We sell drive parts to machine builders, mostly through dealers, and we have no mid-size motor of our own for a robot or machine-tool axis. I want an AC servo motor with permanent magnets, a holding brake and an absolute position sensor, about 5,000 a year. It has to give 13 N m at standstill, 33 N m at peak and 2,500 rpm at most, from the drives our customers already have: 600 V DC bus, 16 A peak, 24 V for the brake. The brake should hold at least 20 N m. Position must survive a power cut over at least 1,000 turns.

It bolts to existing IEC FF165 faces: 140 mm square flange, 130 mm pilot, four M10 bolts on a 165 mm circle. The shaft end is 32 k6 by 58 mm, keyed, with an M10 thread in its end. The shaft takes 1,500 N sideways at the middle of that end plus 300 N along the axis, and the bearings should last 10,000 hours like that at 1,500 rpm. Keep it within 290 mm behind the mounting face and 150 mm above the shaft axis, cable sockets included, and under 16 kg so that one fitter can lift it. Existing cables have M40 power and M23 signal plugs. Dealers will stock one version, so the cable exits must swing through at least half a turn on site.

It sits in coolant spray, sometimes on an oil-filled gearbox: IP65, still air up to 40 °C, no fan. A dealer's fitter must be able to change the position sensor without touching the shaft bearings. Works cost should stay under €500. We machine, wind and assemble, and buy our castings. We have needle winders but nobody to insert and lace coils by hand, and I don't want fitters threading wires blind.

**Design reasoning**

**What the axis asks for**

The sideways load sets the bearings. The shaft end's middle is 29 mm before the mounting face. With bearing centres 24 and 193.5 mm behind it, the front bearing carries 1,500 × 222.5 / 169.5 = 1,970 N and the rear one 470 N. The front seat bends under 1,500 N × 53 mm = 80 N m, only 19 MPa in a 35 mm shaft of C45 steel, which bears some 80 MPa even at a sharp notch. So bearing life, heat and voltage decide this motor, not shaft strength.

**Torque inside a 140 mm square**

A distributed winding for twelve poles needs 36 slots and overlapping coils that are inserted and laced, which this shop can't staff. I use 18 slots with one needle-wound coil on each tooth. The coil heads then end only 8.5 mm beyond the core.

The core is 124.2 mm outside, 82 mm in the bore and 90 mm long, stamped from 0.5 mm M400-50A. The disc left from the bore is wide enough for the 75.6 mm rotor sheet, so one width of strip feeds both. The rotor carries 36 magnets in three packs, each turned 3.33° from the last, a third of the 10° cogging period. A 0.3 mm glass-fibre wrap holds them and leaves a 0.7 mm air gap.

**Turns: peak torque against top speed**

Each phase has six coils of 45 turns in series. With an estimated 1.23 mWb a pole and a winding factor of 0.84, that gives about 3.5 N m/A and 214 V between lines per 1,000 rpm. A 600 V bus supplies 600 / √2 = 424 V, so the voltage runs out below 2,000 rpm.

About 35 turns would just reach 2,500 rpm without load. But 33 N m is estimated to take 16 A with 45 turns, because the iron saturates. With 35 turns it would take 16 × 45 / 35 = 20.6 A, more than the drives give. With this core I keep the peak torque, and the top speed needs a weakened field. That misses the brief, so before release the core must become longer and carry fewer turns on each tooth, which saturates the iron less at 16 A. A field calculation has to set both and show that 17 mm more core is enough, since each millimetre adds about 88 g and only about 1.5 kg is still free.

**Getting heat out and keeping the core tight**

At 4.1 A the hot winding loses 18 × 9.5 = 171 W. The open brake adds 19 W. The outside, roughly 4 × 0.14 × 0.238 = 0.13 m², sheds about 53 W at 40 K over the air and 10 W/m²K. Ribs add some area; much of the rest must leave through the flange into the machine.

Iron for the housing and shields would conduct worse, and it would turn about 3.4 kg of aluminium into 9 kg and break the mass limit. A cast aluminium housing needs a large, costly die and much the same machining. An extrusion in 6063-T6 needs one cheap die, brings its ribs and screw ports with it, and is then only sawn, bored, faced, drilled, tapped and painted. The cost aim settles it.

The core is shrunk in. With the bore at H7 and the sheets at ±0.055 mm, the interference is 0.105 to 0.255 mm. Aluminium outgrows steel by 0.0014 mm/K here, so the loosest pair lets go near 95 °C and the mean one near 145 °C. Epoxy round both coil ends also bonds the winding to the housing.

If the fit lets go, a core that slips would let a hanging axis drop on anyone under it until the brake closes. So an 8 mm steel pin passes through the housing wall, and its 4 mm tongue stands in a groove along the core, behind a tooth. At 33 N m it takes 33 / 0.0612 = 540 N, which presses with less than 50 MPa on the sheets and on the wall. It is set in epoxy against coolant, under the rating plate.

**A shaft that stays put for brake and encoder**

The brake works across a 0.3 mm gap. If the front bearing were the fixed one, 165 mm of aluminium would lie between it and the brake's seat. At 60 K that outgrows steel by 165 × 11.5e-6 × 60 = 0.11 mm. I fix the rear bearing instead, about 21 mm from the seat, which cuts this to under 0.02 mm. A threaded ring clamps its outer race and a KM5 nut its inner race.

In front, a 6007 with about 16 kN of rating would last some 6,000 hours. A 6207 with about 25.5 kN lasts 24,000. It floats under a wave spring of 335 N, more than the 300 N pull, so with the motor cold and the shaft level the rear bearing's load doesn't reverse. At 60 K the housing's growth takes about 48 N off the spring, so 13 N fall on the bearing's clamp, and 61 N with the shaft pointing down, where the rotor's 48 N adds to the pull. The worst case is a shaft that points up and is pushed inward: the rear 6205 then carries 335 + 300 + 48 = 683 N axially and lasts about 14,000 hours.

The brake and the encoder are bought units. The brake holds 23 N m and closes without current, so the axis doesn't fall when the power is cut. A shim of 0.1 to 0.5 mm sets its gap. The encoder counts 4,096 turns through gears, needs no battery, and sits on a cone in the shaft's rear end. A folded spring keeps its body from turning.

**Two thick castings and a thin one**

The flange is 16 mm thick, and the rear housing has 11 mm of metal under its connector pad. Pressure die casting tends to leave pores in such sections, just where seals and bearings sit. Both are gravity die-cast in A356 and machined. The rear housing's spigot, brake seat, retainer thread and bearing seat are turned in one chucking, which keeps them on one axis. The cover is thinner and needs no machined fits, so it is pressure die-cast in A380 with its holes cast in.

**Wires past a turning brake**

The winding ends at a moulded connection ring with a groove for each phase. Its leads must pass the brake's armature, which turns at 49.5 mm radius. A rigid duct carries them at 50.75 mm and beyond, 1.25 mm clear, to a socket at its end. This socket passes through a window in the rear housing as the motor closes; the brake's own is already there. Keyed plugs then connect both from behind, and the connectors' leads drop through their ports into the open chamber, so no wire is threaded blind.

Both connectors are bought with swivelling heads, each with 220° between its stops and a set screw to lock it. Loops in the plugged leads let the heads turn. The earth lead has a screw of its own and rises in the middle of its port, where it only twists.

**Keeping coolant out**

O-rings of 2 mm cord sit in 1.5 mm grooves on both spigots. The connectors have O-rings under their feet and in their swivels. The shaft seal's open side faces outward, toward a gearbox's oil. The cover stands on four unpainted feet that squeeze its 1 mm gasket to 0.8 mm and earth it.

**Building it and opening it again**

The wound stator drops into the housing at 180 °C, the core pin goes in from the side, and the coil ends are potted. Spring and flange follow. Separately, the rear housing gets its bearing, retainer, shim and brake, then the rotor and the shaft nut. This unit enters the housing from behind, guided at both ends against the magnets' pull. Shaft seal, grommet, connectors, plugs, encoder and cover come last.

To change the encoder, the fitter takes off four cover screws, one plug, the central screw and the four spring screws on the housing. The bearings stay clamped. The new encoder's zero angle must then be stored.

**Check against the brief**

- 13 N m at standstill: to be tested. The wire carries 9.3 A/mm², and 13 in one phase at the worst rotor angle, so the rating depends on a metal mounting that takes up to 137 W. Its size and the hottest coil must be worked out first.
- 33 N m at 16 A: to be tested, since it rests on an estimate of saturation.
- 2,500 rpm: missed on a plain 600 V bus, where the voltage runs out below 2,000 rpm, and sooner under load. Beyond that the drive must weaken the field, for light rapid moves only. If it trips at 2,500 rpm, the motor feeds back 214 × 2.5 × √2 = 757 V, which drive and plugs must be shown to bear.
- Brake: 23 N m on 24 V against 20, but not shown hot, when its magnet weakens. The maker must state that torque.
- Position: met, 4,096 turns against 1,000.
- FF165 face, shaft end, M40 and M23 plugs: met as drawn, pilot 130 j6, end 32 k6 × 58 mm.
- Bearing life: met by calculation, about 14,000 hours at the worse bearing against 10,000. Grease life is to be tested.
- Length: met, 263 of 290 mm with the heads pointing rearward.
- Height over the axis: met, 134 of 150 mm.
- Mass: not shown. The pieces add up to about 14.5 kg, as the specification says, but 17 mm more core would use up the rest of the 16 kg. Other pieces must then become lighter, and the first motor must be weighed.
- Cable exits: met, 220° each against 180°, though the two heads collide if both are turned forward and either is turned fully toward the other.
- IP65 at 40 °C: to be tested. The clamped gasket is only about 2 mm wide beside the upper cover screws.
- Oil-filled gearbox: not shown. Oil at the pilot can leak through the eight tie-screw holes, which lie outside the front O-ring. They must be sealed.
- Encoder change and wiring: met.
- Works cost: not shown; parts and hours must be priced against €500. The extruded housing, shared sheet strip, cast-to-size cover and bought brake and encoder serve it.
- 5,000 a year: the dies and moulds suit it.

The core's grip at the loosest fit is the other weak spot: the housing must stay below 95 °C. If it gets hotter, the pin keeps the core from turning, so a hanging axis doesn't drop. The housing's temperature must be worked out, and the sheets' tolerance narrowed if need be. The model doesn't have the longer core yet: it still has the 90 mm core with 45 turns on each tooth.

design.py (build123d, millimetres) builds the pieces and their assembly, and ends with product, the parts list, where each made piece names the folder of its shop programs. Its other words: bodies: what moves as one, the first standing still; joins: how the copies of a body hold; joints: a tree, each at 0 in the pose drawn; holds_by: the pair that keeps a setting, or hand, or load; stops: copies that meet at the end of a range; cables: drawn only; order: each copy with the way it comes from, and how far; show: about six seconds of the product at work; stands: false if it is held, hung or bolted down; mounted: what a wall, door or bench holds; part_of: the larger machine; in_place: wound, tied or threaded where it sits; carries: the load of its use; yearly: how many are made in a year; spec: the ratings, loads, sizes and flows of such a product; drives: what moves each axis; tolerances: datums, sizes and fits that matter, by piece. Part 1 of 3:

FILE: design.py
"""Permanent-magnet AC servo motor, 140 mm flange: 13 N m, 2,500 rpm, holding brake, multiturn encoder.

Pieces on the axis are drawn as seen from the rear: z runs from the flange to the cover, y is up.
A size that ends in _AT is a station, measured behind the flange's mounting face.
"""
from functools import cache
from math import acos, cos, degrees, radians, sin, sqrt, tan

from build123d import *


# Frame
SIDE = 140
AXIS_HEIGHT = SIDE / 2
FLANGE_T = 16
HOUSING_END_AT = 176
MOTOR_LENGTH = 238
STOCK = 1.5  # on machined faces of the two gravity die castings
LEAD_IN = 0.5
SLIP = 0.08  # in slip fits
REGISTER_FIT = 0.01  # off both shields' spigots, H7/h6
SPIGOT_BAND, SEAT_BAND = 0.025, 0.03  # IT6, IT7
SEAT_TRUE, REGISTER_TRUE = 0.02, 0.035  # coaxiality: bearing seat to spigot, register to stator seat
PLASTIC_FIT = 0.06  # on plugs, inserts and contacts
CORE_DRILL = {3: 2.5, 4: 3.3, 5: 4.2, 6: 5, 8: 6.8, 10: 8.5}
CLEARANCE = {3: 3.4, 4: 4.5, 5: 5.5, 6: 6.6, 10: 11}
PITCH = {2: 0.4, 3: 0.5, 4: 0.7, 5: 0.8, 6: 1, 8: 1.25, 10: 1.5, 25: 1.5, 56: 1}
DRILL_POINT = 140
POINT = 0.5 / tan(radians(DRILL_POINT / 2))  # the point's length for each mm of diameter

# Flange: IEC 60072 FF165, pilot 130 j6
FLANGE_CORNER = 11
FLANGE_DRAFT = 2
PILOT_D, PILOT_H = 130, 3.5
MOUNT_CIRCLE, MOUNT_BOLT = 165, 10
TIE_CIRCLE, TIE_ANGLE, TIE_SCREW, TIE_LENGTH = 142, 30, 6, 20
COUNTERBORE_D, COUNTERBORE_DEPTH = 14, 9
PULLER_SCREW, PULLER_THREAD, PULLER_DEPTH = 8, 9, 12
TIE_SCALLOP_D, PULLER_SCALLOP_D, SCALLOP_FLOOR = 19, 13, 0.3
RECESS_D, RECESS_FLOOR_D, RECESS_AT = 100, 96.5, 7.5
SEAL_BOSS_D, SEAL_AT = 57, 4.5
FIXTURE_CIRCLE, FIXTURE_HOLE, FIXTURE_DEPTH = 76, 3.3, 3.5
SEAL_D, SEAL_W, SEAL_STOP_D = 52, 7, 48  # DIN 3760 A 35 x 52 x 7
SPRING_AT, SPRING_H, SPRING_OD, SPRING_ID, SPRING_T, WAVES = 13, 2.5, 71, 61, 0.7, 5
FRONT_BOSS_D, FLANGE_WEB_AT, FLANGE_RIBS, FLANGE_RIB_W = 82, 12, 8, 5
SPIGOT_H, SPIGOT_WALL = 8, 4.5
FRONT_REGISTER, REAR_REGISTER = 122, 125
CORD, GROOVE_W, GROOVE_DEPTH, GROOVE_FROM = 2, 3, 1.5, 2.5  # O-rings on both spigots

# Housing
HOUSING_L = HOUSING_END_AT - FLANGE_T
STEP_IN = 46
STEP_RADIUS = 11.5  # the corners carry the shrink fit with as much wall as the flat strips have
STRIP_W, STRIP_SINK = 56, 0.5
RIB_COUNT, RIB_PITCH, RIB_TIP = 3, 6, 1.6
RIB_DEPTH, RIB_FLARE = 3.5, 0.8
RAW_BORE = 120.5
PORT_THREAD = 16
LABEL_L, LABEL_W, LABEL_T, LABEL_CORNER = 80, 44, 0.2, 2

# Stator: 18 tooth coils
CORE_AT, CORE_L, SHEET_T = 42, 90, 0.5
CORE_END_AT = CORE_AT + CORE_L
SHEETS = round(CORE_L / SHEET_T)
CORE_MIDDLE_AT = CORE_AT + CORE_L / 2
STATOR_D, STATOR_BORE = 124, 82
SHRINK_FIT, BLANK_BAND = 0.2, 0.055  # the housing outgrows the core as it warms, and must still grip it
SLOTS, TOOTH_W, SLOT_MOUTH = 18, 7.5, 3
SLOT_PITCH = 360 / SLOTS
SLOT_TOP, SLOT_BOTTOM, SLOT_RADIUS = 43, 56, 1
STACK_CIRCLE, STACK_HOLE, STACK_PINS = 116, 3, 3
CORE_PIN_D, CORE_PIN_L, TONGUE_W, TONGUE_L, CORE_GROOVE = 8, 7, 4, 1.8, 2  # the pin keeps the core from turning if the shrink fit lets go
LINER_T, LINER_MOUTH, WEDGE_T, WEDGE_PLAY = 0.5, 2.5, 0.5, 0.05
INSULATOR_T, SADDLE_H, SADDLE_W, CROWN_H, CROWN_T, PEG_H = 2, 1.5, 1.5, 9, 1.5, 2
LINER_OUT = INSULATOR_T + SADDLE_H  # the liners stand this far out of the core
COIL_OUT, COIL_HEAD, NEEDLE_GAP = 54.5, 5, 1.2
COIL_END_AT = CORE_END_AT + LINER_OUT + COIL_HEAD
POTTING_BORE, POTTING_MOUTH, POTTING_SKIN, POTTING_PLAY = 84.4, 87.6, 1.2, 0.04

# Connection ring: a groove for each phase, from the outside in
CONNECTION_AT = CORE_END_AT + CROWN_H
TRACKS, TRACK_W, TRACK_WALL, TRACK_FLOOR, TRACK_TOP = (53.6, 50.2, 46.8), 2.2, 1.2, 1.4, 4.3
SKIRT_H, NOTCH_W, TAIL_ARC = 2, 4, 9
FIRST_COIL, STAR_ANGLE, SENSOR_ANGLE, SENSOR_T = 100, 68, 80, 2
TERMINAL_W, TERMINAL_T, TERMINAL_L, TERMINAL_Z = 2.9, 2, 6, 5
CELLS, CELL_PITCH, FIN_T, FIN_H = 4, 4.25, 1.4, 11
# The lead guard carries the stator's socket over the brake; the brake's socket stands below it
GUARD_W, GUARD_H, GUARD_WALL, GUARD_CORNER, GUARD_L, GUARD_Y = 20, 5.5, 0.8, 1, 36, 53.5
GUARD_AT = CONNECTION_AT + TRACK_TOP
STATOR_SOCKET, BRAKE_SOCKET, BRAKE_SOCKET_Y = (GUARD_W, GUARD_H, 10), (9, GUARD_H, 11), 44.5  # width, height, length
PLUG_NOSE, PLUG_GRIP, SOCKET_TAIL = 7, 6, 4

# Rotor: 12 poles in three staggered packs
POLES, PACKS = 12, 3
STAGGER = 360 / (2 * SLOTS) / PACKS
PACK_L = CORE_L / PACKS
ROTOR_D, MAGNET_T, MAGNET_W, WRAP_T = 80, 4, 17, 0.3
FACET = ROTOR_D / 2 - MAGNET_T
RIDGE_D, POCKET_W = 75.6, 17.2
RELIEF_CIRCLE, RELIEF_HOLE, RELIEF_HOLES = 54, 9, 12
RING_D, RING_T = 70, 4
CORE_SEAT, CORE_FIT = 40, 0.04  # the seat has a straight knurl that is drawn smooth

# Bearings: bore, outside, width
FRONT_BEARING = (35, 72, 17)  # 6207, floating
REAR_BEARING = (25, 52, 15)  # 6205, fixed
FRONT_BEARING_AT, REAR_BEARING_AT = SPRING_AT + SPRING_H, 186
BEARING_FIT, BEARING_PLAY = 0.01, 0.02  # k5 on the shaft, H7 in the shields
# The fixed bearing is clamped by a threaded ring in the rear housing and a nut on the shaft
RETAINER_D, RETAINER_T, RETAINER_SLOT, RETAINER_SLOT_DEPTH = 56, 5, 4, 1.5
RETAINER_RELIEF_D, RETAINER_RELIEF_W = 56.4, 2
NUT_THREAD, NUT_D, NUT_FACE_D, NUT_T = REAR_BEARING[0], 38, 32, 7  # DIN 981 KM5
NUT_RELIEF_D, NUT_RELIEF_W = 22.7, 2.5
HUB_CLIP = (32, 30.3, 1.6, 1.5, 3.6)  # DIN 471: seat, groove diameter, groove width, thickness, ring width

# Shaft: end to DIN 748, centre hole to DIN 332-D M10
END_D, END_L, END_CHAMFER, END_RADIUS = 32, 58, 1.2, 0.6
END_FIT = 0.01  # k6
CENTRE_SCREW, CENTRE_CONE_D, CENTRE_BORE_D, CENTRE_BORE_L, CENTRE_THREAD, CENTRE_DEPTH = 10, 14.9, 10.5, 7.5, 22, 30
KEY_W, KEY_H, KEYWAY_DEPTH = 10, 8, 5  # DIN 6885 A, on the underside
KEY_L, KEY_AT, HUB_KEY_L, KEY_FIT = 45, -30, 18, 0.04  # keyways P9
COLLAR_D, HUB_STOP_D, BEARING_STOP_D, SHAFT_END_AT = 44, 38, 31, 208.5
UNDERCUT_W, UNDERCUT_DEPTH = 2, 0.3
CONE_D, CONE_L, CONE_TAPER, CONE_RELIEF = 11, 9, 1 / 3, 1.5
CONE_SCREW, CONE_SCREW_L, CONE_THREAD, CONE_DEPTH = 5, 35, 22, 26

# Brake
HUB_AT, HUB_D, HUB_L, HUB_SEAT, HUB_FIT = 144, 46, 22, 32, 0.01  # k6; key, shoulder and circlip hold the hub
HUB_GRIP_L, HUB_PLAY = 13, 0.04  # behind its grip the seat is eased, so that the hub turns freely until it has found its key
DISC_T, LEAF_T, BRAKE_GAP, RIVET_CIRCLE = 4.4, 0.9, 0.3, 72
BRAKE_D, BRAKE_BORE, BRAKE_L = 100, 52, 26
BRAKE_AT = HUB_AT + 2 * DISC_T + LEAF_T + BRAKE_GAP
BRAKE_CIRCLE, BRAKE_SCREW, BRAKE_BACK = 80, 5, 9
SHIM_T = 0.3  # picked from 0.1 to 0.5 to set the gap

# Rear housing; its lengths start at its joint face
PLATE_T, BODY_L = 8, 49
PAD_W, PAD_STOCK = 77, 2
BODY_D, BODY_DRAFT = 110, 1.2
CHAMBER_D, CHAMBER_W, CHAMBER_TOP, CHAMBER_DRAFT = 101, 58, 59, 2
WEB_FRONT, WEB_BACK = 2, 9
BRAKE_SEAT = BRAKE_AT + BRAKE_L + SHIM_T - HOUSING_END_AT
REAR_SEAT = REAR_BEARING_AT - HOUSING_END_AT
RETAINER_ROOM = REAR_SEAT + 0.3  # deeper than the bearing's face, so that the ring bears on the bearing only
SPIGOT_BORE = 117
REAR_BOSS_D, REAR_BOSS_END, REAR_STOP_D = 61, 28, 46
WINDOW_W, WINDOW_FROM, WINDOW_TO, WINDOW_CORNER, GROMMET_T = 26, 38.5, 57.3, 3, 3
POST_X, POST_Y, POST_D, POST_END, EARTH_POST_END, SPOT_FACE = 39.5, 9, 9, 24, 32, 10
EARTH_X, EARTH_Y, EARTH_SCREW, LOCK_WASHER_T = -20, 28, 4, 0.5
COVER_SCREW, COVER_HOLES = 4, [(33.3, 50), (-33.3, 50), (-32, -37.5), (32, -37.5)]
BLIND = {3: (7, 8.5), 4: (9.5, 12)}  # thread and drill depth

# Cover
GASKET_T, GASKET_GAP = 1, 0.8
FOOT_R, FOOT_OUT = 3.5, 3.2  # a foot outside each screw sets the gasket's squeeze
COVER_AT = HOUSING_END_AT + BODY_L + GASKET_GAP
COVER_H, COVER_WALL, COVER_DRAFT, COVER_LUG, COVER_BAND, LIP_H = MOTOR_LENGTH - COVER_AT, 2.5, 10, 4, 1.5, 3.5

# Connectors: offset to the right of the axis, screw, screw square, flange, flange height, port, barrel height
CONNECTOR_AT = 205
POWER_X, POWER_SCREW, POWER_SQUARE, POWER_FLANGE, POWER_FOOT, POWER_PORT, POWER_H = 17.5, 4, 32, 40, 4, 22, 42
SIGNAL_X, SIGNAL_SCREW, SIGNAL_SQUARE, SIGNAL_FLANGE, SIGNAL_FOOT, SIGNAL_PORT, SIGNAL_H = -24.5, 3, 20, 26, 4.5, 14, 28.5
POWER_BODY, POWER_COLLAR_H, POWER_TOP, POWER_BARREL, POWER_RING, POWER_REACH = 34, 21.5, 61, 38, 44, 58
SIGNAL_BODY, SIGNAL_NECK, SIGNAL_NECK_H, SIGNAL_TOP, SIGNAL_BARREL, SIGNAL_REACH = 27, 22.5, 10, 40.5, 23, 39
POWER_INSERT, SIGNAL_INSERT = (30, 24, 18), (18, 16, 12)  # diameter, from, length
LID_SCREW, LID_SCREW_L, LID_SCREW_Y, LID_SCREW_SEAT = 3, 6, 0.5 - POWER_BODY / 2, POWER_TOP - 5
POWER_ORING, SIGNAL_ORING, FOOT_CORD = 27, 17, 1.5
POWER_PINS = [(0, 0), (-9.5, 0), (0, 9.5), (9.5, 0)]  # earth, U, V, W, with 5.9 of air between them
PILOT_CIRCLE, PILOT_ANGLES, EARTH_LEAD = 21, (258, 282, 234, 306), 2  # brake +, -, sensor +, -; the earth pin mates first
SIGNAL_PINS, SIGNAL_PIN_CIRCLE = 10, 12
SWIVEL_IN, SWIVEL_OUT, STOP_ARC = 10, 210, 12  # each head turns toward and away from the other
POWER_SWIVEL, POWER_SWIVEL_FROM, SIGNAL_SWIVEL, SIGNAL_SWIVEL_H = 30, 8, 20, 21
POWER_SEAL, SIGNAL_SEAL = (29.5, 10.8), (19.5, 16.3)  # O-ring in each swivel, inboard of its set screw: bore, height
SWIVEL_CORD, SWIVEL_GLAND, SWIVEL_GROOVE_W = 1.5, 1.15, 2
POWER_LOCK, SIGNAL_LOCK = (14, 15.5, 4, 6), (9.2, 12.8, 3, 5)  # set screw at the back of each swivel: radius of its tip, height, thread, length
LOCK_WALL = 3.4  # under a set screw's tip
CAP_SCREW, CAP_SCREW_L, CAP_X, CAP_Y, CAP_SCREW_SEAT = 2, 4, 11.2, 7, SIGNAL_TOP - 3.5  # in the signal socket's lid
SEAM, LID_SEAM_H = 0.4, 52
PORT_DEPTH, PAD_BLIND = 14, (7.5, 9)  # the pad's threads stop short of the chamber

# Encoder
ENCODER_AT = SHAFT_END_AT + 1.5
ENCODER_D, ENCODER_L, ENCODER_BASE, ENCODER_SHAFT = 50, 24.5, 11, 10
FLAT_Y, FLAT_W, FLAT_FROM, FLAT_PITCH, FLAT_THREAD = 26, 20, 5.5, 12, 8  # two raised flats for the torque arm
ENCODER_BEARING = (ENCODER_SHAFT, 15, 4)  # 6700
DISC_Z, BOARD_Z, BOARD_T, CONE_SCREW_SEAT = 12.5, 15, 1.6, 13.5
SOCKET_W, SOCKET_H, SOCKET_Y = 12, 6, 18

# Torque arm; its heights start at the front of its frame
ARM_AT = ENCODER_AT - 3
ARM_T, ARM_SCREW, ARM_BORE, ARM_CORNER = 0.2, 3, 42, 1.5
LEG_X, LEG_W, LEG_H, LEG_BEND, TOE_X = 34, 26, ARM_AT - HOUSING_END_AT - POST_END, 1, 44
EAR_H, EAR_BEND, EAR_SCREW_Z = 15, 1.6, ENCODER_AT - ARM_AT + (FLAT_FROM + ENCODER_BASE) / 2

UP = (Align.CENTER, Align.CENTER, Align.MIN)
DOWN = (Align.CENTER, Align.CENTER, Align.MAX)


def polar(radius, angle):
    return radius * cos(radians(angle)), radius * sin(radians(angle))


def turned(x, y, angle):
    c, s = polar(1, angle)
    return x * c - y * s, x * s + y * c


def square(side):
    return [(x * side / 2, y * side / 2) for x, y in ((1, 1), (-1, 1), (-1, -1), (1, -1))]


SIDE_TIES = [polar(TIE_CIRCLE / 2, a) for a in (TIE_ANGLE, 180 - TIE_ANGLE, 180 + TIE_ANGLE, -TIE_ANGLE)]
ALL_TIES = SIDE_TIES + [(y, x) for x, y in SIDE_TIES]
MOUNT_HOLES = square(MOUNT_CIRCLE / sqrt(2))
PULLER_HOLES = square(PILOT_D / sqrt(2))
FIXTURE_HOLES = [polar(FIXTURE_CIRCLE / 2, a) for a in (30, 150, 270)]
BRAKE_HOLES = [polar(BRAKE_CIRCLE / 2, a) for a in (30, 150, 270)]
POST_HOLES = [(x * POST_X, y * POST_Y) for x, y in square(2)]
EARTH_HOLES = [(EARTH_X, EARTH_Y)]
POSTS = [(POST_HOLES, POST_END, ARM_SCREW), (EARTH_HOLES, EARTH_POST_END, EARTH_SCREW)]
EAR_HOLES = [(x * FLAT_PITCH / 2, side) for x, side in square(2)]
CAP_HOLES = [(x * CAP_X, y * CAP_Y) for x, y in square(2)]
PILOT_PINS = [polar(PILOT_CIRCLE / 2, a) for a in PILOT_ANGLES]


def rounded(corners):
    """Start, middle and end of the arc at each corner of a closed outline; a sharp corner has no middle."""
    points, turns = [Vector(*c[:2]) for c in corners], []
    for k, corner in enumerate(corners):
        here = points[k]
        if len(corner) == 2:
            turns.append((here, None, here))
            continue
        back, on = (points[k - 1] - here).normalized(), (points[(k + 1) % len(points)] - here).normalized()
        half, radius = acos(back.dot(on)) / 2, corner[2]
        turns.append((here + back * radius / tan(half), here + (back + on).normalized() * (radius / sin(half) - radius), here + on * radius / tan(half)))
    return turns


def outline(corners, plane=Plane.XY):
    """A sketch through corners (x, y) or (x, y, radius)."""
    with BuildSketch(plane) as sketch:
        with BuildLine():
            turns = rounded(corners)
            for (start, middle, end), following in zip(turns, turns[1:] + turns[:1]):
                if middle is not None:
                    ThreePointArc(start, middle, end)
                Line(end, following[0])
        make_face()
    return sketch.sketch


def section(corners):
    """Half a section (r, z) of a round piece."""
    return outline(corners, Plane.XZ)


def ring(inner, outer, z0, z1):
    return section([(inner / 2, z0), (outer / 2, z0), (outer / 2, z1), (inner / 2, z1)])


def drilled(d, depth, thread_d=None, thread=0):
    """A blind hole below z = 0 that ends in the drill's point, with its thread if it has one."""
    mouth = [(thread_d / 2, 0), (thread_d / 2, -thread), (d / 2, -thread)] if thread else [(d / 2, 0)]
    with BuildPart() as hole:
        revolve(section([(0, 0), *mouth, (d / 2, -depth), (0, -depth - POINT * d)]), Axis.Z)
    return hole.part


def tapped(d, thread, depth):
    return drilled(CORE_DRILL[d], depth, d, thread)


def from_front(z):
    """A plane at z for holes that are drilled toward the rear."""
    return Plane((0, 0, z), x_dir=(1, 0, 0), z_dir=(0, 0, -1))


def spigot_waste(register, face, way):
    """What the lathe takes off round a spigot that stands on `face` and points along `way`."""
    r, floor = (register - REGISTER_FIT) / 2, register / 2 - GROOVE_DEPTH
    steps = [(SIDE, 0), (r, 0), (r, GROOVE_FROM), (floor, GROOVE_FROM), (floor, GROOVE_FROM + GROOVE_W), (r, GROOVE_FROM + GROOVE_W),
             (r, SPIGOT_H - LEAD_IN), (r - LEAD_IN, SPIGOT_H), (r - 2 * SPIGOT_WALL, SPIGOT_H), (r - 2 * SPIGOT_WALL, SPIGOT_H + 2), (SIDE, SPIGOT_H + 2)]
    return section([(x, face + way * z) for x, z in steps])


# ---------------------------------------------------------------- frame

FRONT_BOSS_END = FRONT_BEARING_AT + FRONT_BEARING[2]


def flange_rib(length):
    half = [(FLANGE_RIB_W / 2 + 2, FLANGE_WEB_AT - 1), (FLANGE_RIB_W / 2 + 2, FLANGE_WEB_AT - 0.1), (FLANGE_RIB_W / 2, FLANGE_WEB_AT - 0.1, 2), (FLANGE_RIB_W / 2 - 0.5, FLANGE_T + SPIGOT_H - 2, 1.5)]
    with BuildPart() as rib:
        extrude(outline(half + [(-y, *rest) for y, *rest in reversed(half)], Plane.YZ), amount=length, dir=(1, 0, 0))
    return rib.part


def flange_casting():
    """The front shield as it leaves the die, parted at the mounting face's stock."""
    pilot, spigot, bore = PILOT_D / 2 + STOCK, FRONT_REGISTER / 2, FRONT_BEARING[1] / 2
    nose, back, rim, end = -PILOT_H - STOCK, FLANGE_T + STOCK, FLANGE_T + SPIGOT_H + STOCK, FRONT_BOSS_END + STOCK
    inside, stop, boss = spigot - SPIGOT_WALL, SEAL_STOP_D / 2 - STOCK, FRONT_BOSS_D / 2
    with BuildPart() as casting:
        with BuildSketch(Plane.XY.offset(-STOCK)):
            RectangleRounded(SIDE, SIDE, FLANGE_CORNER)
        extrude(amount=FLANGE_T + 2 * STOCK, taper=FLANGE_DRAFT)
        Cylinder(spigot, 3 * FLANGE_T, mode=Mode.SUBTRACT)
        revolve(section([
            (stop + 0.8, SEAL_AT - STOCK), (SEAL_BOSS_D / 2 - 0.2, SEAL_AT - STOCK), (SEAL_BOSS_D / 2 + 0.5, RECESS_AT, 1.5),
            (RECESS_FLOOR_D / 2, RECESS_AT, 3), (RECESS_D / 2 + 0.2, nose), (pilot - 0.3, nose), (pilot, -STOCK, 1.5), (pilot + 2, -STOCK), (pilot + 2, back),
            (spigot + STOCK + 0.3, back, 1.5), (spigot + STOCK, rim), (inside, rim), (inside - 1, FLANGE_WEB_AT, 3), (boss + 1.2, FLANGE_WEB_AT, 3), (boss, end),
            (bore - 1.1, end), (bore - 2, SPRING_AT + STOCK, 1.5), (stop + 0.2, SPRING_AT + STOCK), (stop, FLANGE_WEB_AT)]), Axis.Z)
        # Ribs from the bearing boss to the spigot
        with PolarLocations(boss - 2, FLANGE_RIBS, start_angle=180 / FLANGE_RIBS):
            add(flange_rib(inside - boss + 4))
    return casting.part


def make_flange():
    pilot, seal, bore, boss = PILOT_D / 2, SEAL_D / 2, (FRONT_BEARING[1] + BEARING_PLAY) / 2, FRONT_BOSS_D / 2 + 2
    with BuildPart() as flange:
        add(flange_casting())
        # Mounting face, pilot, seal bore and bearing seat
        revolve(section([
            (0, -2 * PILOT_H), (SIDE, -2 * PILOT_H), (SIDE, 0), (pilot, 0), (pilot, LEAD_IN - PILOT_H), (pilot - LEAD_IN, -PILOT_H),
            (boss, -PILOT_H), (boss, SEAL_AT), (seal + LEAD_IN, SEAL_AT), (seal, SEAL_AT + LEAD_IN), (seal, SEAL_AT + SEAL_W),
            (SEAL_STOP_D / 2, SEAL_AT + SEAL_W), (SEAL_STOP_D / 2, SPRING_AT), (bore, SPRING_AT), (bore, FRONT_BOSS_END - LEAD_IN),
            (bore + LEAD_IN, FRONT_BOSS_END), (boss, FRONT_BOSS_END), (boss, FRONT_BOSS_END + 2), (0, FRONT_BOSS_END + 2)]), Axis.Z, mode=Mode.SUBTRACT)
        revolve(spigot_waste(FRONT_REGISTER, FLANGE_T, 1), Axis.Z, mode=Mode.SUBTRACT)
        # Scallops in the pilot's rim
        for holes, d in ((ALL_TIES, TIE_SCALLOP_D), (PULLER_HOLES, PULLER_SCALLOP_D)):
            with Locations(*[(x, y, -SCALLOP_FLOOR) for x, y in holes]):
                Cylinder(d / 2, PILOT_H, align=DOWN, mode=Mode.SUBTRACT)
        with Locations(*MOUNT_HOLES):
            Hole(CLEARANCE[MOUNT_BOLT] / 2)
        with Locations(*[(x, y, COUNTERBORE_DEPTH) for x, y in ALL_TIES]):
            Cylinder(COUNTERBORE_D / 2, FLANGE_T, align=DOWN, mode=Mode.SUBTRACT)
            Hole(CLEARANCE[TIE_SCREW] / 2)
        with Locations(from_front(-1)), Locations(*PULLER_HOLES):
            add(tapped(PULLER_SCREW, PULLER_THREAD + 1, PULLER_DEPTH + 1), mode=Mode.SUBTRACT)
        with Locations(*[from_front(RECESS_AT).location * Pos(x, -y) for x, y in FIXTURE_HOLES]):
            add(drilled(FIXTURE_HOLE, FIXTURE_DEPTH), mode=Mode.SUBTRACT)
    return flange.part


def cross(edge):
    """The corners of a square with stepped-in corners; `edge` is the top arm's face, from right to left."""
    quarter = [(STEP_IN, STEP_IN, STEP_RADIUS), *edge]
    return [(*turned(x, y, angle), radius) for angle in (0, 90, 180, 270) for x, y, radius in quarter]


def housing_profile():
    """The extruded section: a flat strip between two sets of cooling ribs on each side, and eight screw ports."""
    top, half = SIDE / 2, [(STEP_IN, SIDE / 2, 0.6)]
    for k in reversed(range(RIB_COUNT)):
        near = STRIP_W / 2 + k * RIB_PITCH
        far = near + RIB_PITCH - RIB_TIP
        half += [(far, top, 0.6), (far - RIB_FLARE, top - RIB_DEPTH, 1), (near + RIB_FLARE, top - RIB_DEPTH, 1), (near, top if k else top - STRIP_SINK, 0.6)]
    with BuildSketch() as profile:
        add(outline(cross(half + [(-x, y, r) for x, y, r in reversed(half)])))
        Circle(RAW_BORE / 2, mode=Mode.SUBTRACT)
        with Locations(*ALL_TIES):
            Circle(CORE_DRILL[TIE_SCREW] / 2, mode=Mode.SUBTRACT)
    return profile.sketch


def core_pin_place(z):
    """On the core's back, behind the tooth under the rating plate, facing outward."""
    return Plane((-(STATOR_D + SHRINK_FIT) / 2, 0, z), x_dir=(0, 0, 1), z_dir=(-1, 0, 0)).location


def make_housing():
    front, seat, rear = FRONT_REGISTER / 2, STATOR_D / 2, REAR_REGISTER / 2
    shoulder, mouth = CORE_AT - FLANGE_T, CORE_END_AT - FLANGE_T
    with BuildPart() as housing:
        extrude(housing_profile(), amount=HOUSING_L)
        # Both registers and the stator's seat, with lead-ins for O-rings and stator
        revolve(section([(0, 0), (front + LEAD_IN, 0), (front, 3 * LEAD_IN), (front, shoulder), (seat, shoulder), (seat, mouth), (rear, mouth + 2),
                         (rear, HOUSING_L - 3 * LEAD_IN), (rear + LEAD_IN, HOUSING_L), (0, HOUSING_L)]), Axis.Z, mode=Mode.SUBTRACT)
        for z, way in ((0, UP), (HOUSING_L, DOWN)):
            with Locations(*[(x, y, z) for x, y in SIDE_TIES]):
                Cylinder(TIE_SCREW / 2, PORT_THREAD, align=way, mode=Mode.SUBTRACT)
        # The core pin's hole, through the wall
        with Locations(core_pin_place(CORE_MIDDLE_AT - FLANGE_T)):
            Cylinder((CORE_PIN_D + POTTING_PLAY) / 2, 20, mode=Mode.SUBTRACT)
    return housing.part


def body_outline(inset, top, corner):
    """The rear housing's body: a drum with the connector pad on it."""
    with BuildSketch() as sketch:
        Circle(BODY_D / 2 - inset)
        Rectangle(PAD_W - 2 * inset, top, align=(Align.CENTER, Align.MIN))
        fillet(sketch.vertices().filter_by_position(Axis.Y, 10, top - 1), 5)
        fillet(sketch.vertices().group_by(Axis.Y)[-1], corner)
    return sketch.sketch


def chamber_outline(d=CHAMBER_D, width=CHAMBER_W, top=CHAMBER_TOP, boss=5):
    """The room round the encoder, with the bosses of the cover's screws standing in it."""
    with BuildSketch() as sketch:
        Circle(d / 2)
        Rectangle(width, top, align=(Align.CENTER, Align.MIN))
        with Locations(*COVER_HOLES[2:]):
            Circle(boss, mode=Mode.SUBTRACT)
        corners = [v for v in sketch.vertices() if abs(v.Y) > 10]
        fillet(corners, 3)
    return sketch.sketch


def window_outline(inset=0):
    with BuildSketch() as sketch:
        with Locations((0, (WINDOW_FROM + WINDOW_TO) / 2)):
            RectangleRounded(WINDOW_W - 2 * inset, WINDOW_TO - WINDOW_FROM - 2 * inset, WINDOW_CORNER - inset)
    return sketch.sketch


def window_room():
    with BuildPart() as room:
        extrude(Plane.XY.offset(WEB_BACK + 2) * window_outline(), amount=WEB_FRONT - WEB_BACK - 3.5, taper=2)
    return room.part


def chamber_room(depth):
    with BuildPart() as room:
        extrude(chamber_outline(), amount=depth)
        draft(room.faces().filter_by(Axis.Z, reverse=True), Plane.XY, CHAMBER_DRAFT)
        fillet(room.edges().group_by(Axis.Z)[-1], 1.5)
    return room.part


def rear_casting():
    """The rear shield and encoder chamber as they leave the die, parted at the joint face's stock."""
    spigot, bore, stop, boss = REAR_REGISTER / 2, REAR_BEARING[1] / 2, REAR_STOP_D / 2 - STOCK, REAR_BOSS_D / 2
    rim, floor, end = -SPIGOT_H - STOCK, REAR_SEAT + REAR_BEARING[2] - STOCK, BODY_L + STOCK
    plate = cross([(STEP_IN, SIDE / 2, 1), (-STEP_IN, SIDE / 2, 1)])
    plate[1:3] = [(x, y + PAD_STOCK + 0.5, r) for x, y, r in plate[1:3]]  # the top is milled with the pad
    with BuildPart() as casting:
        extrude(outline(plate, Plane.XY.offset(-STOCK)), amount=PLATE_T + STOCK, dir=(0, 0, 1), taper=FLANGE_DRAFT)
        extrude(Plane.XY.offset(PLATE_T) * body_outline(0, SIDE / 2 + PAD_STOCK, 2.5), amount=end - PLATE_T, taper=BODY_DRAFT)
        revolve(section([(0, rim), (spigot + STOCK, rim), (spigot + STOCK + 0.3, -STOCK, 1.5), (spigot + STOCK + 2, -STOCK), (spigot + STOCK + 2, 0), (0, 0)]), Axis.Z)
        with Locations(Location((0, 0, end), (0, 180, 0))):
            add(chamber_room(end - WEB_BACK), mode=Mode.SUBTRACT)
        # Bearing boss, with posts for the torque arm and the earth screw
        revolve(section([(0, WEB_BACK - 1), (boss + 3, WEB_BACK - 1), (boss + 3, WEB_BACK), (boss + 0.8, WEB_BACK, 1.5), (boss, REAR_BOSS_END, 1), (0, REAR_BOSS_END)]), Axis.Z)
        for holes, top, _ in POSTS:
            with Locations(*[(x, y, WEB_BACK - 1) for x, y in holes]):
                Cone(POST_D / 2 + 1, POST_D / 2, top + STOCK - WEB_BACK + 1, align=UP)
        # The brake's room and the cored bearing seat
        revolve(section([
            (0, rim), (SPIGOT_BORE / 2 - STOCK + 0.4, rim), (SPIGOT_BORE / 2 - STOCK - 0.2, WEB_FRONT, 1.5), (bore - 1.1, WEB_FRONT), (bore - 2, floor, 1.5),
            (stop + 0.3, floor), (stop, REAR_BOSS_END + 1), (0, REAR_BOSS_END + 1)]), Axis.Z, mode=Mode.SUBTRACT)
        # Window for the sockets of stator and brake
        add(window_room(), mode=Mode.SUBTRACT)
    return casting.part


PAD = Plane((0, SIDE / 2, CONNECTOR_AT - HOUSING_END_AT), x_dir=(-1, 0, 0), z_dir=(0, 1, 0))
POWER_HOLES = [(POWER_X + x, y) for x, y in square(POWER_SQUARE)]
SIGNAL_HOLES = [(SIGNAL_X + x, y) for x, y in square(SIGNAL_SQUARE)]


def make_rear_housing():
    bore, pilot, thread, relief = (REAR_BEARING[1] + BEARING_PLAY) / 2, (BRAKE_D + SLIP) / 2, RETAINER_D / 2, RETAINER_RELIEF_D / 2
    shoulder, run_out = REAR_SEAT + REAR_BEARING[2], RETAINER_ROOM - RETAINER_RELIEF_W
    with BuildPart() as rear:
        add(rear_casting())
        revolve(spigot_waste(REAR_REGISTER, 0, -1), Axis.Z, mode=Mode.SUBTRACT)
        # The spigot's bore, the brake's pilot, the retainer's thread and the bearing seat
        revolve(section([
            (0, -SPIGOT_H), (SPIGOT_BORE / 2 + LEAD_IN, -SPIGOT_H), (SPIGOT_BORE / 2, LEAD_IN - SPIGOT_H), (SPIGOT_BORE / 2, WEB_FRONT), (pilot + LEAD_IN, WEB_FRONT),
            (pilot, WEB_FRONT + LEAD_IN), (pilot, BRAKE_SEAT), (thread, BRAKE_SEAT), (thread, run_out), (relief, run_out), (relief, RETAINER_ROOM),
            (bore + LEAD_IN, RETAINER_ROOM), (bore, RETAINER_ROOM + LEAD_IN), (bore, shoulder), (REAR_STOP_D / 2, shoulder), (REAR_STOP_D / 2, REAR_BOSS_END),
            (0, REAR_BOSS_END)]), Axis.Z, mode=Mode.SUBTRACT)
        # The cover's face and the holes from the rear
        with Locations((0, 0, BODY_L)):
            Box(2 * SIDE, 2 * SIDE, 2, align=UP, mode=Mode.SUBTRACT)
            with Locations(*COVER_HOLES):
                add(tapped(COVER_SCREW, *BLIND[COVER_SCREW]), mode=Mode.SUBTRACT)
        for holes, top, d in POSTS:
            with Locations(*[(x, y, top) for x, y in holes]):
                Cylinder(SPOT_FACE / 2, STOCK, align=UP, mode=Mode.SUBTRACT)
                add(tapped(d, *BLIND[d]), mode=Mode.SUBTRACT)
        for holes, d in ((SIDE_TIES, TIE_SCREW), (BRAKE_HOLES, BRAKE_SCREW)):
            with Locations(*[(x, y, WEB_BACK) for x, y in holes]):
                Cylinder(CLEARANCE[d] / 2, WEB_BACK, align=DOWN, mode=Mode.SUBTRACT)
        # The pad, with a port and four threads for each connector
        with Locations(PAD):
            Box(SIDE, SIDE, 2 * PAD_STOCK, align=UP, mode=Mode.SUBTRACT)
            for x, port, holes, d in ((POWER_X, POWER_PORT, POWER_HOLES, POWER_SCREW), (SIGNAL_X, SIGNAL_PORT, SIGNAL_HOLES, SIGNAL_SCREW)):
                with Locations((x, 0)):
                    add(drilled(port, PORT_DEPTH), mode=Mode.SUBTRACT)
                    Cone(port / 2, port / 2 + LEAD_IN, LEAD_IN, align=DOWN, mode=Mode.SUBTRACT)
                with Locations(*holes):
                    add(tapped(d, *PAD_BLIND), mode=Mode.SUBTRACT)
    return rear.part


COVER_INSET = (BODY_L - PLATE_T) * tan(radians(BODY_DRAFT))
LIPS = [(-28, 62), (146, 62), (243, 54)]  # from, arc
OUTWARD = [Vector(x, min(y, 0)).normalized() for x, y in COVER_HOLES]
FEET = [Vector(hole) + way * FOOT_OUT for hole, way in zip(COVER_HOLES, OUTWARD)]


def cover_room():
    with BuildPart() as room:
        with BuildSketch() as mouth:
            Circle(CHAMBER_D / 2 - 2.7)
            Rectangle(PAD_W - 9, SIDE / 2 - 5, align=(Align.CENTER, Align.MIN))
            with Locations(*COVER_HOLES):
                Circle(6.5, mode=Mode.SUBTRACT)
            fillet([v for v in mouth.vertices() if abs(v.Y) > 10], 2.5)
        extrude(amount=COVER_H - COVER_WALL, taper=COVER_DRAFT / 2)
        fillet(room.edges().group_by(Axis.Z)[-1], 1)
    return room.part


def make_cover():
    with BuildPart() as cover:
        extrude(body_outline(COVER_INSET, SIDE / 2 - 1, 4), amount=COVER_BAND)
        extrude(cover.faces().sort_by(Axis.Z)[-1], amount=COVER_H - COVER_BAND, taper=COVER_DRAFT)
        fillet(cover.edges().group_by(Axis.Z)[-1], 1.5)
        add(cover_room(), mode=Mode.SUBTRACT)
        # Three lips carry the gasket and guide the cover into the chamber
        with BuildSketch():
            for start, angle in LIPS:
                with BuildLine(mode=Mode.PRIVATE):
                    arc = CenterArc((0, 0), CHAMBER_D / 2 - 1.65, start, angle)
                SlotArc(arc, 1.9)
        extrude(amount=-LIP_H, taper=4)
        # The screws draw four feet down on the rear housing; both are masked from paint, and earth the cover
        with BuildSketch():
            with Locations(*FEET):
                Circle(FOOT_R)
            with Locations(*[Vector(hole) - way * 5 for hole, way in zip(COVER_HOLES, OUTWARD)]):
                Circle(7.7, mode=Mode.SUBTRACT)
            add(body_outline(COVER_INSET, SIDE / 2 - 1, 4), mode=Mode.INTERSECT)
        extrude(amount=-GASKET_GAP)
        # Pockets for the screw heads, open to the side
        with BuildSketch(Plane.XY.offset(COVER_H + 1)):
            for hole, way in zip(COVER_HOLES, OUTWARD):
                SlotCenterPoint(Vector(hole) + way * 6, hole, 9.6)
        extrude(amount=COVER_LUG - COVER_H - 1, taper=4, mode=Mode.SUBTRACT)
        with Locations(*COVER_HOLES):
            Cone(CLEARANCE[COVER_SCREW] / 2 + 0.35, CLEARANCE[COVER_SCREW] / 2, COVER_LUG, align=UP, mode=Mode.SUBTRACT)
    return cover.part


def make_cover_gasket():
    with BuildPart() as gasket:
        with BuildSketch():
            add(body_outline(COVER_INSET, SIDE / 2 - 1, 4))
            add(chamber_outline(width=CHAMBER_W - 3, boss=5.5), mode=Mode.SUBTRACT)
            with Locations(*COVER_HOLES):
                Circle(CLEARANCE[COVER_SCREW] / 2, mode=Mode.SUBTRACT)
            with Locations(*FEET):
                Circle(FOOT_R + 0.4, mode=Mode.SUBTRACT)
        extrude(amount=GASKET_T)
    return gasket.part


def make_grommet():
    # It shuts the window against the brake's dust, and steadies the stator's socket
    with BuildPart() as grommet:
        with BuildSketch() as sketch:
            add(window_outline(0.1))
            with Locations((0, GUARD_Y - GUARD_H / 2)):
                Rectangle(GUARD_W, 2 * GUARD_H, align=(Align.CENTER, Align.MIN), mode=Mode.SUBTRACT)
            with Locations((0, WINDOW_TO - WINDOW_CORNER)):
                Rectangle(WINDOW_W, GUARD_H, align=(Align.CENTER, Align.MIN), mode=Mode.SUBTRACT)
            fillet([v for v in sketch.vertices() if v.Y > BRAKE_SOCKET_Y], GUARD_CORNER)
            with Locations((0, BRAKE_SOCKET_Y)):
                RectangleRounded(*BRAKE_SOCKET[:2], GUARD_CORNER, mode=Mode.SUBTRACT)
        extrude(amount=GROMMET_T)
    return grommet.part


def make_brake_shim():
    # Under the brake's body, open at the window
    with BuildPart() as shim:
        with BuildSketch():
            Circle(BRAKE_D / 2 - LEAD_IN)
            Circle(BRAKE_BORE / 2 + 1, mode=Mode.SUBTRACT)
            add(window_outline(), mode=Mode.SUBTRACT)
            with Locations(*BRAKE_HOLES):
                Circle(CLEARANCE[BRAKE_SCREW] / 2, mode=Mode.SUBTRACT)
        extrude(amount=SHIM_T)
    return shim.part


def make_bearing_retainer():
    # M56 x 1, with four slots for the driver
    bore, rim = REAR_STOP_D / 2, RETAINER_D / 2
    with BuildPart() as retainer:
        revolve(ring(2 * bore, 2 * rim, 0, RETAINER_T), Axis.Z)
        chamfer(retainer.edges().filter_by(GeomType.CIRCLE).group_by(SortBy.RADIUS)[-1], 0.6)
        with PolarLocations(0, 2, angular_range=180):
            Box(2 * RETAINER_D, RETAINER_SLOT, RETAINER_SLOT_DEPTH, align=UP, mode=Mode.SUBTRACT)
    return retainer.part


def make_rating_plate():
    with BuildPart() as plate:
        with BuildSketch():
            RectangleRounded(LABEL_L, LABEL_W, LABEL_CORNER)
        extrude(amount=LABEL_T)
    return plate.part


# ---------------------------------------------------------------- stator

def flank(u):
    """Half a slot's width at u from the axis."""
    return u * tan(radians(SLOT_PITCH / 2)) - TOOTH_W / 2 / cos(radians(SLOT_PITCH / 2))


def slot_corners():
    half = [(STATOR_BORE / 2 - 1, SLOT_MOUTH / 2), (SLOT_TOP, SLOT_MOUTH / 2, 0.3), (SLOT_TOP, flank(SLOT_TOP), 0.3), (SLOT_BOTTOM, flank(SLOT_BOTTOM), SLOT_RADIUS)]
    return [(u, -v, *r) for u, v, *r in half] + half[::-1]


def toothed_ring(outside, bore):
    with BuildSketch() as sketch:
        Circle(outside / 2)
        Circle(bore / 2, mode=Mode.SUBTRACT)
        with PolarLocations(0, SLOTS, start_angle=SLOT_PITCH / 2):
            add(outline(slot_corners()), mode=Mode.SUBTRACT)
    return sketch.sketch


def make_stator_sheet():
    with BuildPart() as sheet:
        with BuildSketch():
            add(toothed_ring(STATOR_D + SHRINK_FIT, STATOR_BORE))
            with PolarLocations(STACK_CIRCLE / 2, STACK_PINS):
                Circle(STACK_HOLE / 2, mode=Mode.SUBTRACT)
            # The core pin's groove, behind a tooth
            with Locations((-(STATOR_D + SHRINK_FIT) / 2, 0)):
                Rectangle(2 * CORE_GROOVE, TONGUE_W + SLIP, mode=Mode.SUBTRACT)
        extrude(amount=SHEET_T)
    return sheet.part


def make_core_pin():
    # Its shoulders rest on the core, and its tongue stands in the groove; the driver's slot shows which way the tongue lies
    with BuildPart() as pin:
        Cylinder(CORE_PIN_D / 2, CORE_PIN_L, align=UP)
        with BuildSketch():
            Circle(CORE_PIN_D / 2)
            Rectangle(2 * CORE_PIN_D, TONGUE_W, mode=Mode.INTERSECT)
        extrude(amount=-TONGUE_L)
        with Locations((0, 0, CORE_PIN_L)):
            Box(2 * CORE_PIN_D, 1.2, 1.5, align=DOWN, mode=Mode.SUBTRACT)
    return pin.part


INSULATOR_D = FRONT_REGISTER - 1
CROWN_R = SLOT_BOTTOM + 0.7


@cache
def make_end_insulator():
    inner = STATOR_BORE / 2 + 0.3
    with BuildPart() as insulator:
        extrude(toothed_ring(INSULATOR_D, 2 * inner), amount=INSULATOR_T)
        # A horn on each tooth tip and a crown round the yoke keep the coil ends in place
        with BuildSketch(Plane.XY.offset(INSULATOR_T)):
            with PolarLocations(inner + CROWN_T / 2 + 0.1, SLOTS):
                Rectangle(CROWN_T, TOOTH_W + 1)
        extrude(amount=CROWN_H - INSULATOR_T, taper=1)
        revolve(section([(CROWN_R, INSULATOR_T), (CROWN_R + CROWN_T + 0.2, INSULATOR_T), (CROWN_R + CROWN_T, CROWN_H), (CROWN_R + 0.2, CROWN_H)]), Axis.Z)
        # Two saddles on each tooth carry the coil over the liners' ends
        with BuildSketch(Plane.XY.offset(INSULATOR_T)):
            with PolarLocations((inner + CROWN_R + CROWN_T) / 2, SLOTS), GridLocations(0, TOOTH_W - SADDLE_W, 1, 2):
                Rectangle(CROWN_R - inner, SADDLE_W)
        extrude(amount=SADDLE_H)
        # A notch clocks the connection ring
        with Locations((CROWN_R, 0, CROWN_H)):
            Box(3 * CROWN_T, NOTCH_W, SKIRT_H + 0.2, align=DOWN, mode=Mode.SUBTRACT)
        # Pegs for the stacking holes
        with PolarLocations(STACK_CIRCLE / 2, STACK_PINS):
            Cone(STACK_HOLE / 2 - 0.25, STACK_HOLE / 2 - 0.1, PEG_H, align=DOWN)
    return insulator.part


LINER_L = CORE_L + 2 * LINER_OUT
LINER_WALL = LINER_T / cos(radians(SLOT_PITCH / 2))
WEDGE_FROM = SLOT_TOP + LINER_T


def mirrored(corners):
    return [(u, -v, *r) for u, v, *r in reversed(corners)]


def make_slot_liner():
    # Its lips turn in under the tooth tips and lap the wedge: 3.3 of path from wire to iron, and 3.5 at the ends
    lip, floor = LINER_MOUTH / 2, SLOT_BOTTOM - LINER_T
    outer = [(SLOT_TOP, lip), (SLOT_TOP, flank(SLOT_TOP), LINER_T), (SLOT_BOTTOM, flank(SLOT_BOTTOM), SLOT_RADIUS)]
    inner = [(floor, flank(floor) - LINER_WALL, SLOT_RADIUS - LINER_T), (WEDGE_FROM, flank(WEDGE_FROM) - LINER_WALL), (WEDGE_FROM, lip)]
    with BuildPart() as liner:
        extrude(outline(outer + mirrored(outer) + mirrored(inner) + inner), amount=LINER_L, dir=(0, 0, 1))
    return liner.part


def make_slot_wedge():
    # A tee: its bar lies on the liner's lips, and its web parts the two phases in the slot
    bar, web, top = flank(WEDGE_FROM) - LINER_WALL - WEDGE_PLAY, WEDGE_T / 2, WEDGE_FROM + WEDGE_T
    half = [(WEDGE_FROM, bar), (top, bar), (top, web, 0.2), (SLOT_BOTTOM - LINER_T - WEDGE_PLAY, web)]
    with BuildPart() as wedge:
        extrude(outline(half + mirrored(half)), amount=LINER_L, dir=(0, 0, 1))
    return wedge.part


@cache
def make_coil():
    # 45 turns of 0.75 wire round one tooth, which bear on the wedges; drawn as one solid
    window, lean = TOOTH_W + 2 * LINER_T + 0.1, radians(SLOT_PITCH / 2)
    wedges = [((WEDGE_FROM + WEDGE_T - abs(y) * sin(lean)) / cos(lean), y) for y in (-TOOTH_W * 2, -window / 2 + 0.1, window / 2 - 0.1, TOOTH_W * 2)]
    with BuildPart() as coil:
        for x in (SLOT_TOP - 0.5, COIL_OUT):
            width = 2 * x * tan(lean) - NEEDLE_GAP
            with BuildSketch(Plane.YZ.offset(x)):
                RectangleRounded(width, LINER_L + 2 * COIL_HEAD, (width - window) / 2 + 0.5)
        loft(ruled=True)
        with BuildSketch(Plane.YZ):
            Rectangle(window, LINER_L)
        extrude(amount=SLOT_BOTTOM, mode=Mode.SUBTRACT)
        extrude(outline([*wedges, (0, 0)]), amount=CORE_L, both=True, mode=Mode.SUBTRACT)
    return coil.part


def make_temperature_sensor():
    with BuildPart() as sensor:
        with BuildSketch():
            SlotOverall(8, 1.6, rotation=90)
        extrude(amount=SENSOR_T)
    return sensor.part


CELL_XS = [(k - (CELLS - 1) / 2) * CELL_PITCH for k in range(CELLS)]  # U, V, W, sensor
STAR_COILS = [FIRST_COIL - n * SLOT_PITCH for n in (3, 2, 1)]
# Slots in the ring's floor, as radius and angle: the tails of each coil, two more for the star point, and the sensor's seat
TAIL_SLOTS = [*[(TRACKS[n % 3], FIRST_COIL + n * SLOT_PITCH) for n in range(SLOTS)], *[(TRACKS[0], a) for a in STAR_COILS[1:]], (TRACKS[1], SENSOR_ANGLE)]


@cache
def make_connection_ring():
    """It sits on the rear insulator's crown, and keeps each phase's links in a groove of their own."""
    skirt, rim, lean = CROWN_R + CROWN_T + 0.2, INSULATOR_D / 2 - 0.5, 0.05
    walls = [TRACKS[0] + (TRACK_W + TRACK_WALL) / 2, *[r - (TRACK_W + TRACK_WALL) / 2 for r in TRACKS]]
    with BuildPart() as carrier:
        for r in walls:
            near, far = r - TRACK_WALL / 2, r + TRACK_WALL / 2
            revolve(section([(near, TRACK_FLOOR), (far, TRACK_FLOOR), (far - lean, TRACK_TOP), (near + lean, TRACK_TOP)]), Axis.Z)
        # An open bay under the lead guard
        with Locations((0, walls[-1] + TRACK_WALL)):
            Box(CELLS * CELL_PITCH, rim, TRACK_TOP, align=(Align.CENTER, Align.MIN, Align.MIN), mode=Mode.SUBTRACT)
        # Floor, with a skirt round the crown and a lug for its notch
        inner = walls[-1] - TRACK_WALL / 2
        revolve(section([(inner, 0), (skirt, 0), (skirt + 0.3, -SKIRT_H), (rim - 0.1, -SKIRT_H), (rim, 0), (rim, TRACK_FLOOR), (inner, TRACK_FLOOR)]), Axis.Z)
        with Locations((CROWN_R + 0.4, 0)):
            Box(CROWN_T + 0.4, NOTCH_W - 0.2, SKIRT_H, align=(Align.MIN, Align.CENTER, Align.MAX))
        with BuildSketch():
            for r, angle in TAIL_SLOTS:
                with BuildLine(mode=Mode.PRIVATE):
                    arc = CenterArc((0, 0), r, angle - TAIL_ARC / 2, TAIL_ARC)
                SlotArc(arc, TRACK_W - 0.2)
        extrude(amount=TRACK_FLOOR, mode=Mode.SUBTRACT)
        # Fins hold the terminals apart, and reach into the lead guard
        with BuildSketch():
            with Locations((0, GUARD_Y)), GridLocations(CELL_PITCH, 0, CELLS + 1, 1):
                Rectangle(FIN_T, GUARD_H - 2 * GUARD_WALL - 0.2)
        extrude(amount=FIN_H, taper=0.6)
    return carrier.part


def make_winding_terminal():
    with BuildPart() as splice:
        with BuildSketch():
            RectangleRounded(TERMINAL_W, TERMINAL_T, 0.5)
        extrude(amount=TERMINAL_L)
    return splice.part


def make_lead_guard():
    # A duct that keeps the stator's leads off the turning armature
    with BuildPart() as guard:
        with BuildSketch():
            RectangleRounded(GUARD_W, GUARD_H, GUARD_CORNER)
            offset(amount=-GUARD_WALL, mode=Mode.SUBTRACT)
        extrude(amount=GUARD_L)
    return guard.part


def potting(outside, bore):
    """The resin round the coil ends at one end of the core; `bore` is its inside (r, z), z from the core's end."""
    wall, coil = (outside - POTTING_PLAY) / 2, make_coil()
    with BuildPart() as resin:
        revolve(section([(wall, bore[-1][1]), (wall, LINER_OUT), (POTTING_BORE / 2, LINER_OUT), *bore]), Axis.Z)
        add(make_end_insulator(), mode=Mode.SUBTRACT)
        with Locations((0, 0, -CORE_L / 2)), PolarLocations(0, SLOTS):
            add(coil, mode=Mode.SUBTRACT)
    return resin.part


def make_front_potting():
    # Both ends are one casting with the resin in the slots, which is left out
    with BuildPart() as resin:
        add(potting(FRONT_REGISTER, [(POTTING_BORE / 2, CROWN_H + POTTING_SKIN)]))
    return resin.part

def make_rear_potting():
    # It closes the connection ring's grooves; the resin between their wires is left out
    top = CROWN_H + TRACK_TOP
    with BuildPart() as resin:
        add(potting(REAR_REGISTER, [(POTTING_BORE / 2, CROWN_H + 0.5), (POTTING_MOUTH / 2, CROWN_H + 2), (POTTING_MOUTH / 2, top + POTTING_SKIN)]))
        revolve(ring(2 * TRACKS[-1] - TRACK_W - TRACK_WALL, 2 * TRACKS[0] + TRACK_W + TRACK_WALL, LINER_OUT + COIL_HEAD, top), Axis.Z, mode=Mode.SUBTRACT)
        with BuildSketch(Plane.XY.offset(CROWN_H + TRACK_FLOOR)):
            with Locations((0, GUARD_Y)):
                RectangleRounded(GUARD_W, GUARD_H, GUARD_CORNER)
        extrude(amount=FIN_H, mode=Mode.SUBTRACT)
        with Locations((0, 0, CROWN_H)):
            add(make_connection_ring(), mode=Mode.SUBTRACT)
    return resin.part


# ---------------------------------------------------------------- inner plugs: bought

def plug_nose(size, grow=0):
    """The section of a plug's nose, keyed by one bevelled corner."""
    x, y = size[0] / 2 - 1 + grow / 2, size[1] / 2 - GUARD_WALL + grow / 2
    return outline([(x, -y), (x, y), (1.5 - x, y), (-x, y - 1.5), (-x, -y)])


def make_socket(size, tail=0):
    # Its contacts and latch are left out
    width, height, length = size
    with BuildPart() as socket:
        with BuildSketch():
            RectangleRounded(width, height, GUARD_CORNER)
        extrude(amount=length)
        chamfer(socket.edges().group_by(Axis.Z)[-1], 0.3)
        extrude(Plane.XY.offset(length - PLUG_NOSE) * plug_nose(size), amount=PLUG_NOSE, dir=(0, 0, 1), mode=Mode.SUBTRACT)
        if tail:
            with BuildSketch():
                RectangleRounded(width - 2 * GUARD_WALL - SLIP / 2, height - 2 * GUARD_WALL - SLIP / 2, 0.5)
            extrude(amount=-tail)
    return socket.part


def make_plug(size):
    with BuildPart() as plug:
        extrude(plug_nose(size, PLASTIC_FIT), amount=PLUG_NOSE, dir=(0, 0, -1))
        chamfer(plug.edges().group_by(Axis.Z)[0], 0.4)
        with BuildSketch():
            RectangleRounded(size[0] - 1, size[1], GUARD_CORNER)
        extrude(amount=PLUG_GRIP)
    return plug.part


# ---------------------------------------------------------------- rotor

COLLAR_AT, COLLAR_END_AT = FRONT_BOSS_END, CORE_AT - RING_T
SEAT_END_AT = CORE_END_AT + RING_T + 1
HUB_END_AT = HUB_AT + HUB_L
HUB_SEAT_END_AT = HUB_END_AT + 5
REAR_BEARING_END_AT = REAR_BEARING_AT + REAR_BEARING[2]
NUT_THREAD_AT = REAR_BEARING_END_AT + NUT_RELIEF_W - LEAD_IN
KEYWAYS = [(KEY_AT, KEY_L, END_D), (HUB_AT + HUB_L / 2, HUB_KEY_L, HUB_SEAT)]  # middle, length, shaft
# Grooves: from, width, diameter; undercuts for the grinding wheel, the circlip's groove and the thread's relief
SHAFT_GROOVES = [(COLLAR_AT - UNDERCUT_W, UNDERCUT_W, FRONT_BEARING[0] - 2 * UNDERCUT_DEPTH), (COLLAR_END_AT, UNDERCUT_W / 2, CORE_SEAT - 2 * UNDERCUT_DEPTH),
                 (HUB_AT, UNDERCUT_W / 2, HUB_SEAT - 2 * UNDERCUT_DEPTH), (HUB_END_AT + HUB_CLIP[3] - HUB_CLIP[2], HUB_CLIP[2], HUB_CLIP[1]),
                 (REAR_BEARING_AT, UNDERCUT_W, REAR_BEARING[0] - 2 * UNDERCUT_DEPTH), (NUT_THREAD_AT - NUT_RELIEF_W, NUT_RELIEF_W, NUT_RELIEF_D)]


def shaft_steps():
    """The shaft's outside (r, z), from the tip to the encoder's end."""
    end, front, collar = (END_D + END_FIT) / 2, (FRONT_BEARING[0] + BEARING_FIT) / 2, COLLAR_D / 2
    core, hub, rear = (CORE_SEAT + CORE_FIT) / 2, (HUB_SEAT + HUB_FIT) / 2, (REAR_BEARING[0] + BEARING_FIT) / 2
    thread = NUT_THREAD / 2
    return [(end - END_CHAMFER, -END_L), (end, END_CHAMFER - END_L), (end, 0, END_RADIUS), (front - LEAD_IN, 0), (front, 3 * LEAD_IN), (front, COLLAR_AT),
            (collar, COLLAR_AT), (collar, COLLAR_END_AT), (core, COLLAR_END_AT), (core, SEAT_END_AT), (HUB_STOP_D / 2, SEAT_END_AT + 3), (HUB_STOP_D / 2, HUB_AT),
            (hub, HUB_AT), (hub, HUB_SEAT_END_AT), (BEARING_STOP_D / 2, HUB_SEAT_END_AT + 2), (BEARING_STOP_D / 2, REAR_BEARING_AT), (rear, REAR_BEARING_AT),
            (rear, NUT_THREAD_AT - NUT_RELIEF_W), (thread, NUT_THREAD_AT), (thread, SHAFT_END_AT - 1), (thread - 1, SHAFT_END_AT)]


def make_shaft():
    cone_depth = (CENTRE_CONE_D - CENTRE_BORE_D) / 2 / tan(radians(30))
    throat = (CONE_D - CONE_L * CONE_TAPER) / 2
    with BuildPart() as shaft:
        revolve(section([(0, -END_L), *shaft_steps(), (0, SHAFT_END_AT)]), Axis.Z)
        for start, width, d in SHAFT_GROOVES:
            revolve(ring(d, COLLAR_D + 2, start, start + width), Axis.Z, mode=Mode.SUBTRACT)
        revolve(ring(HUB_SEAT - HUB_PLAY, COLLAR_D, HUB_AT + HUB_GRIP_L, HUB_SEAT_END_AT + 1), Axis.Z, mode=Mode.SUBTRACT)
        # Centre hole
        revolve(section([(0, -END_L), (CENTRE_CONE_D / 2, -END_L), (CENTRE_BORE_D / 2, cone_depth - END_L), (CENTRE_BORE_D / 2, CENTRE_BORE_L - END_L), (0, CENTRE_BORE_L - END_L)]), Axis.Z, mode=Mode.SUBTRACT)
        with Locations(from_front(-END_L)):
            add(tapped(CENTRE_SCREW, CENTRE_THREAD, CENTRE_DEPTH), mode=Mode.SUBTRACT)
        # The encoder's cone, 1:3, and its thread
        revolve(section([(0, SHAFT_END_AT), (CONE_D / 2, SHAFT_END_AT), (throat, SHAFT_END_AT - CONE_L), (throat, SHAFT_END_AT - CONE_L - CONE_RELIEF), (0, SHAFT_END_AT - CONE_L - CONE_RELIEF)]), Axis.Z, mode=Mode.SUBTRACT)
        with Locations((0, 0, SHAFT_END_AT)):
            add(tapped(CONE_SCREW, CONE_THREAD, CONE_DEPTH), mode=Mode.SUBTRACT)
        # Keyways
        for middle, length, d in KEYWAYS:
            with BuildSketch(Plane.XZ.offset(d / 2 - KEYWAY_DEPTH)):
                with Locations((0, middle)):
                    SlotOverall(length - KEY_FIT, KEY_W - KEY_FIT, rotation=90)
            extrude(amount=KEY_H, mode=Mode.SUBTRACT)
    return shaft.part


def make_key(length):
    with BuildPart() as key:
        with BuildSketch(Plane.XZ):
            SlotOverall(length, KEY_W, rotation=90)
        extrude(amount=KEY_H)
        chamfer(key.edges().filter_by(Plane.XZ), 0.4)
    return key.part


def make_rotor_sheet():
    # A flat between two ridges for each magnet
    with BuildPart() as sheet:
        with BuildSketch():
            Circle(RIDGE_D / 2)
            Circle(CORE_SEAT / 2, mode=Mode.SUBTRACT)
            with PolarLocations(FACET + MAGNET_T / 2, POLES):
                Rectangle(MAGNET_T, POCKET_W, mode=Mode.SUBTRACT)
            with PolarLocations(RELIEF_CIRCLE / 2, RELIEF_HOLES):
                Circle(RELIEF_HOLE / 2, mode=Mode.SUBTRACT)
        extrude(amount=SHEET_T)
    return sheet.part
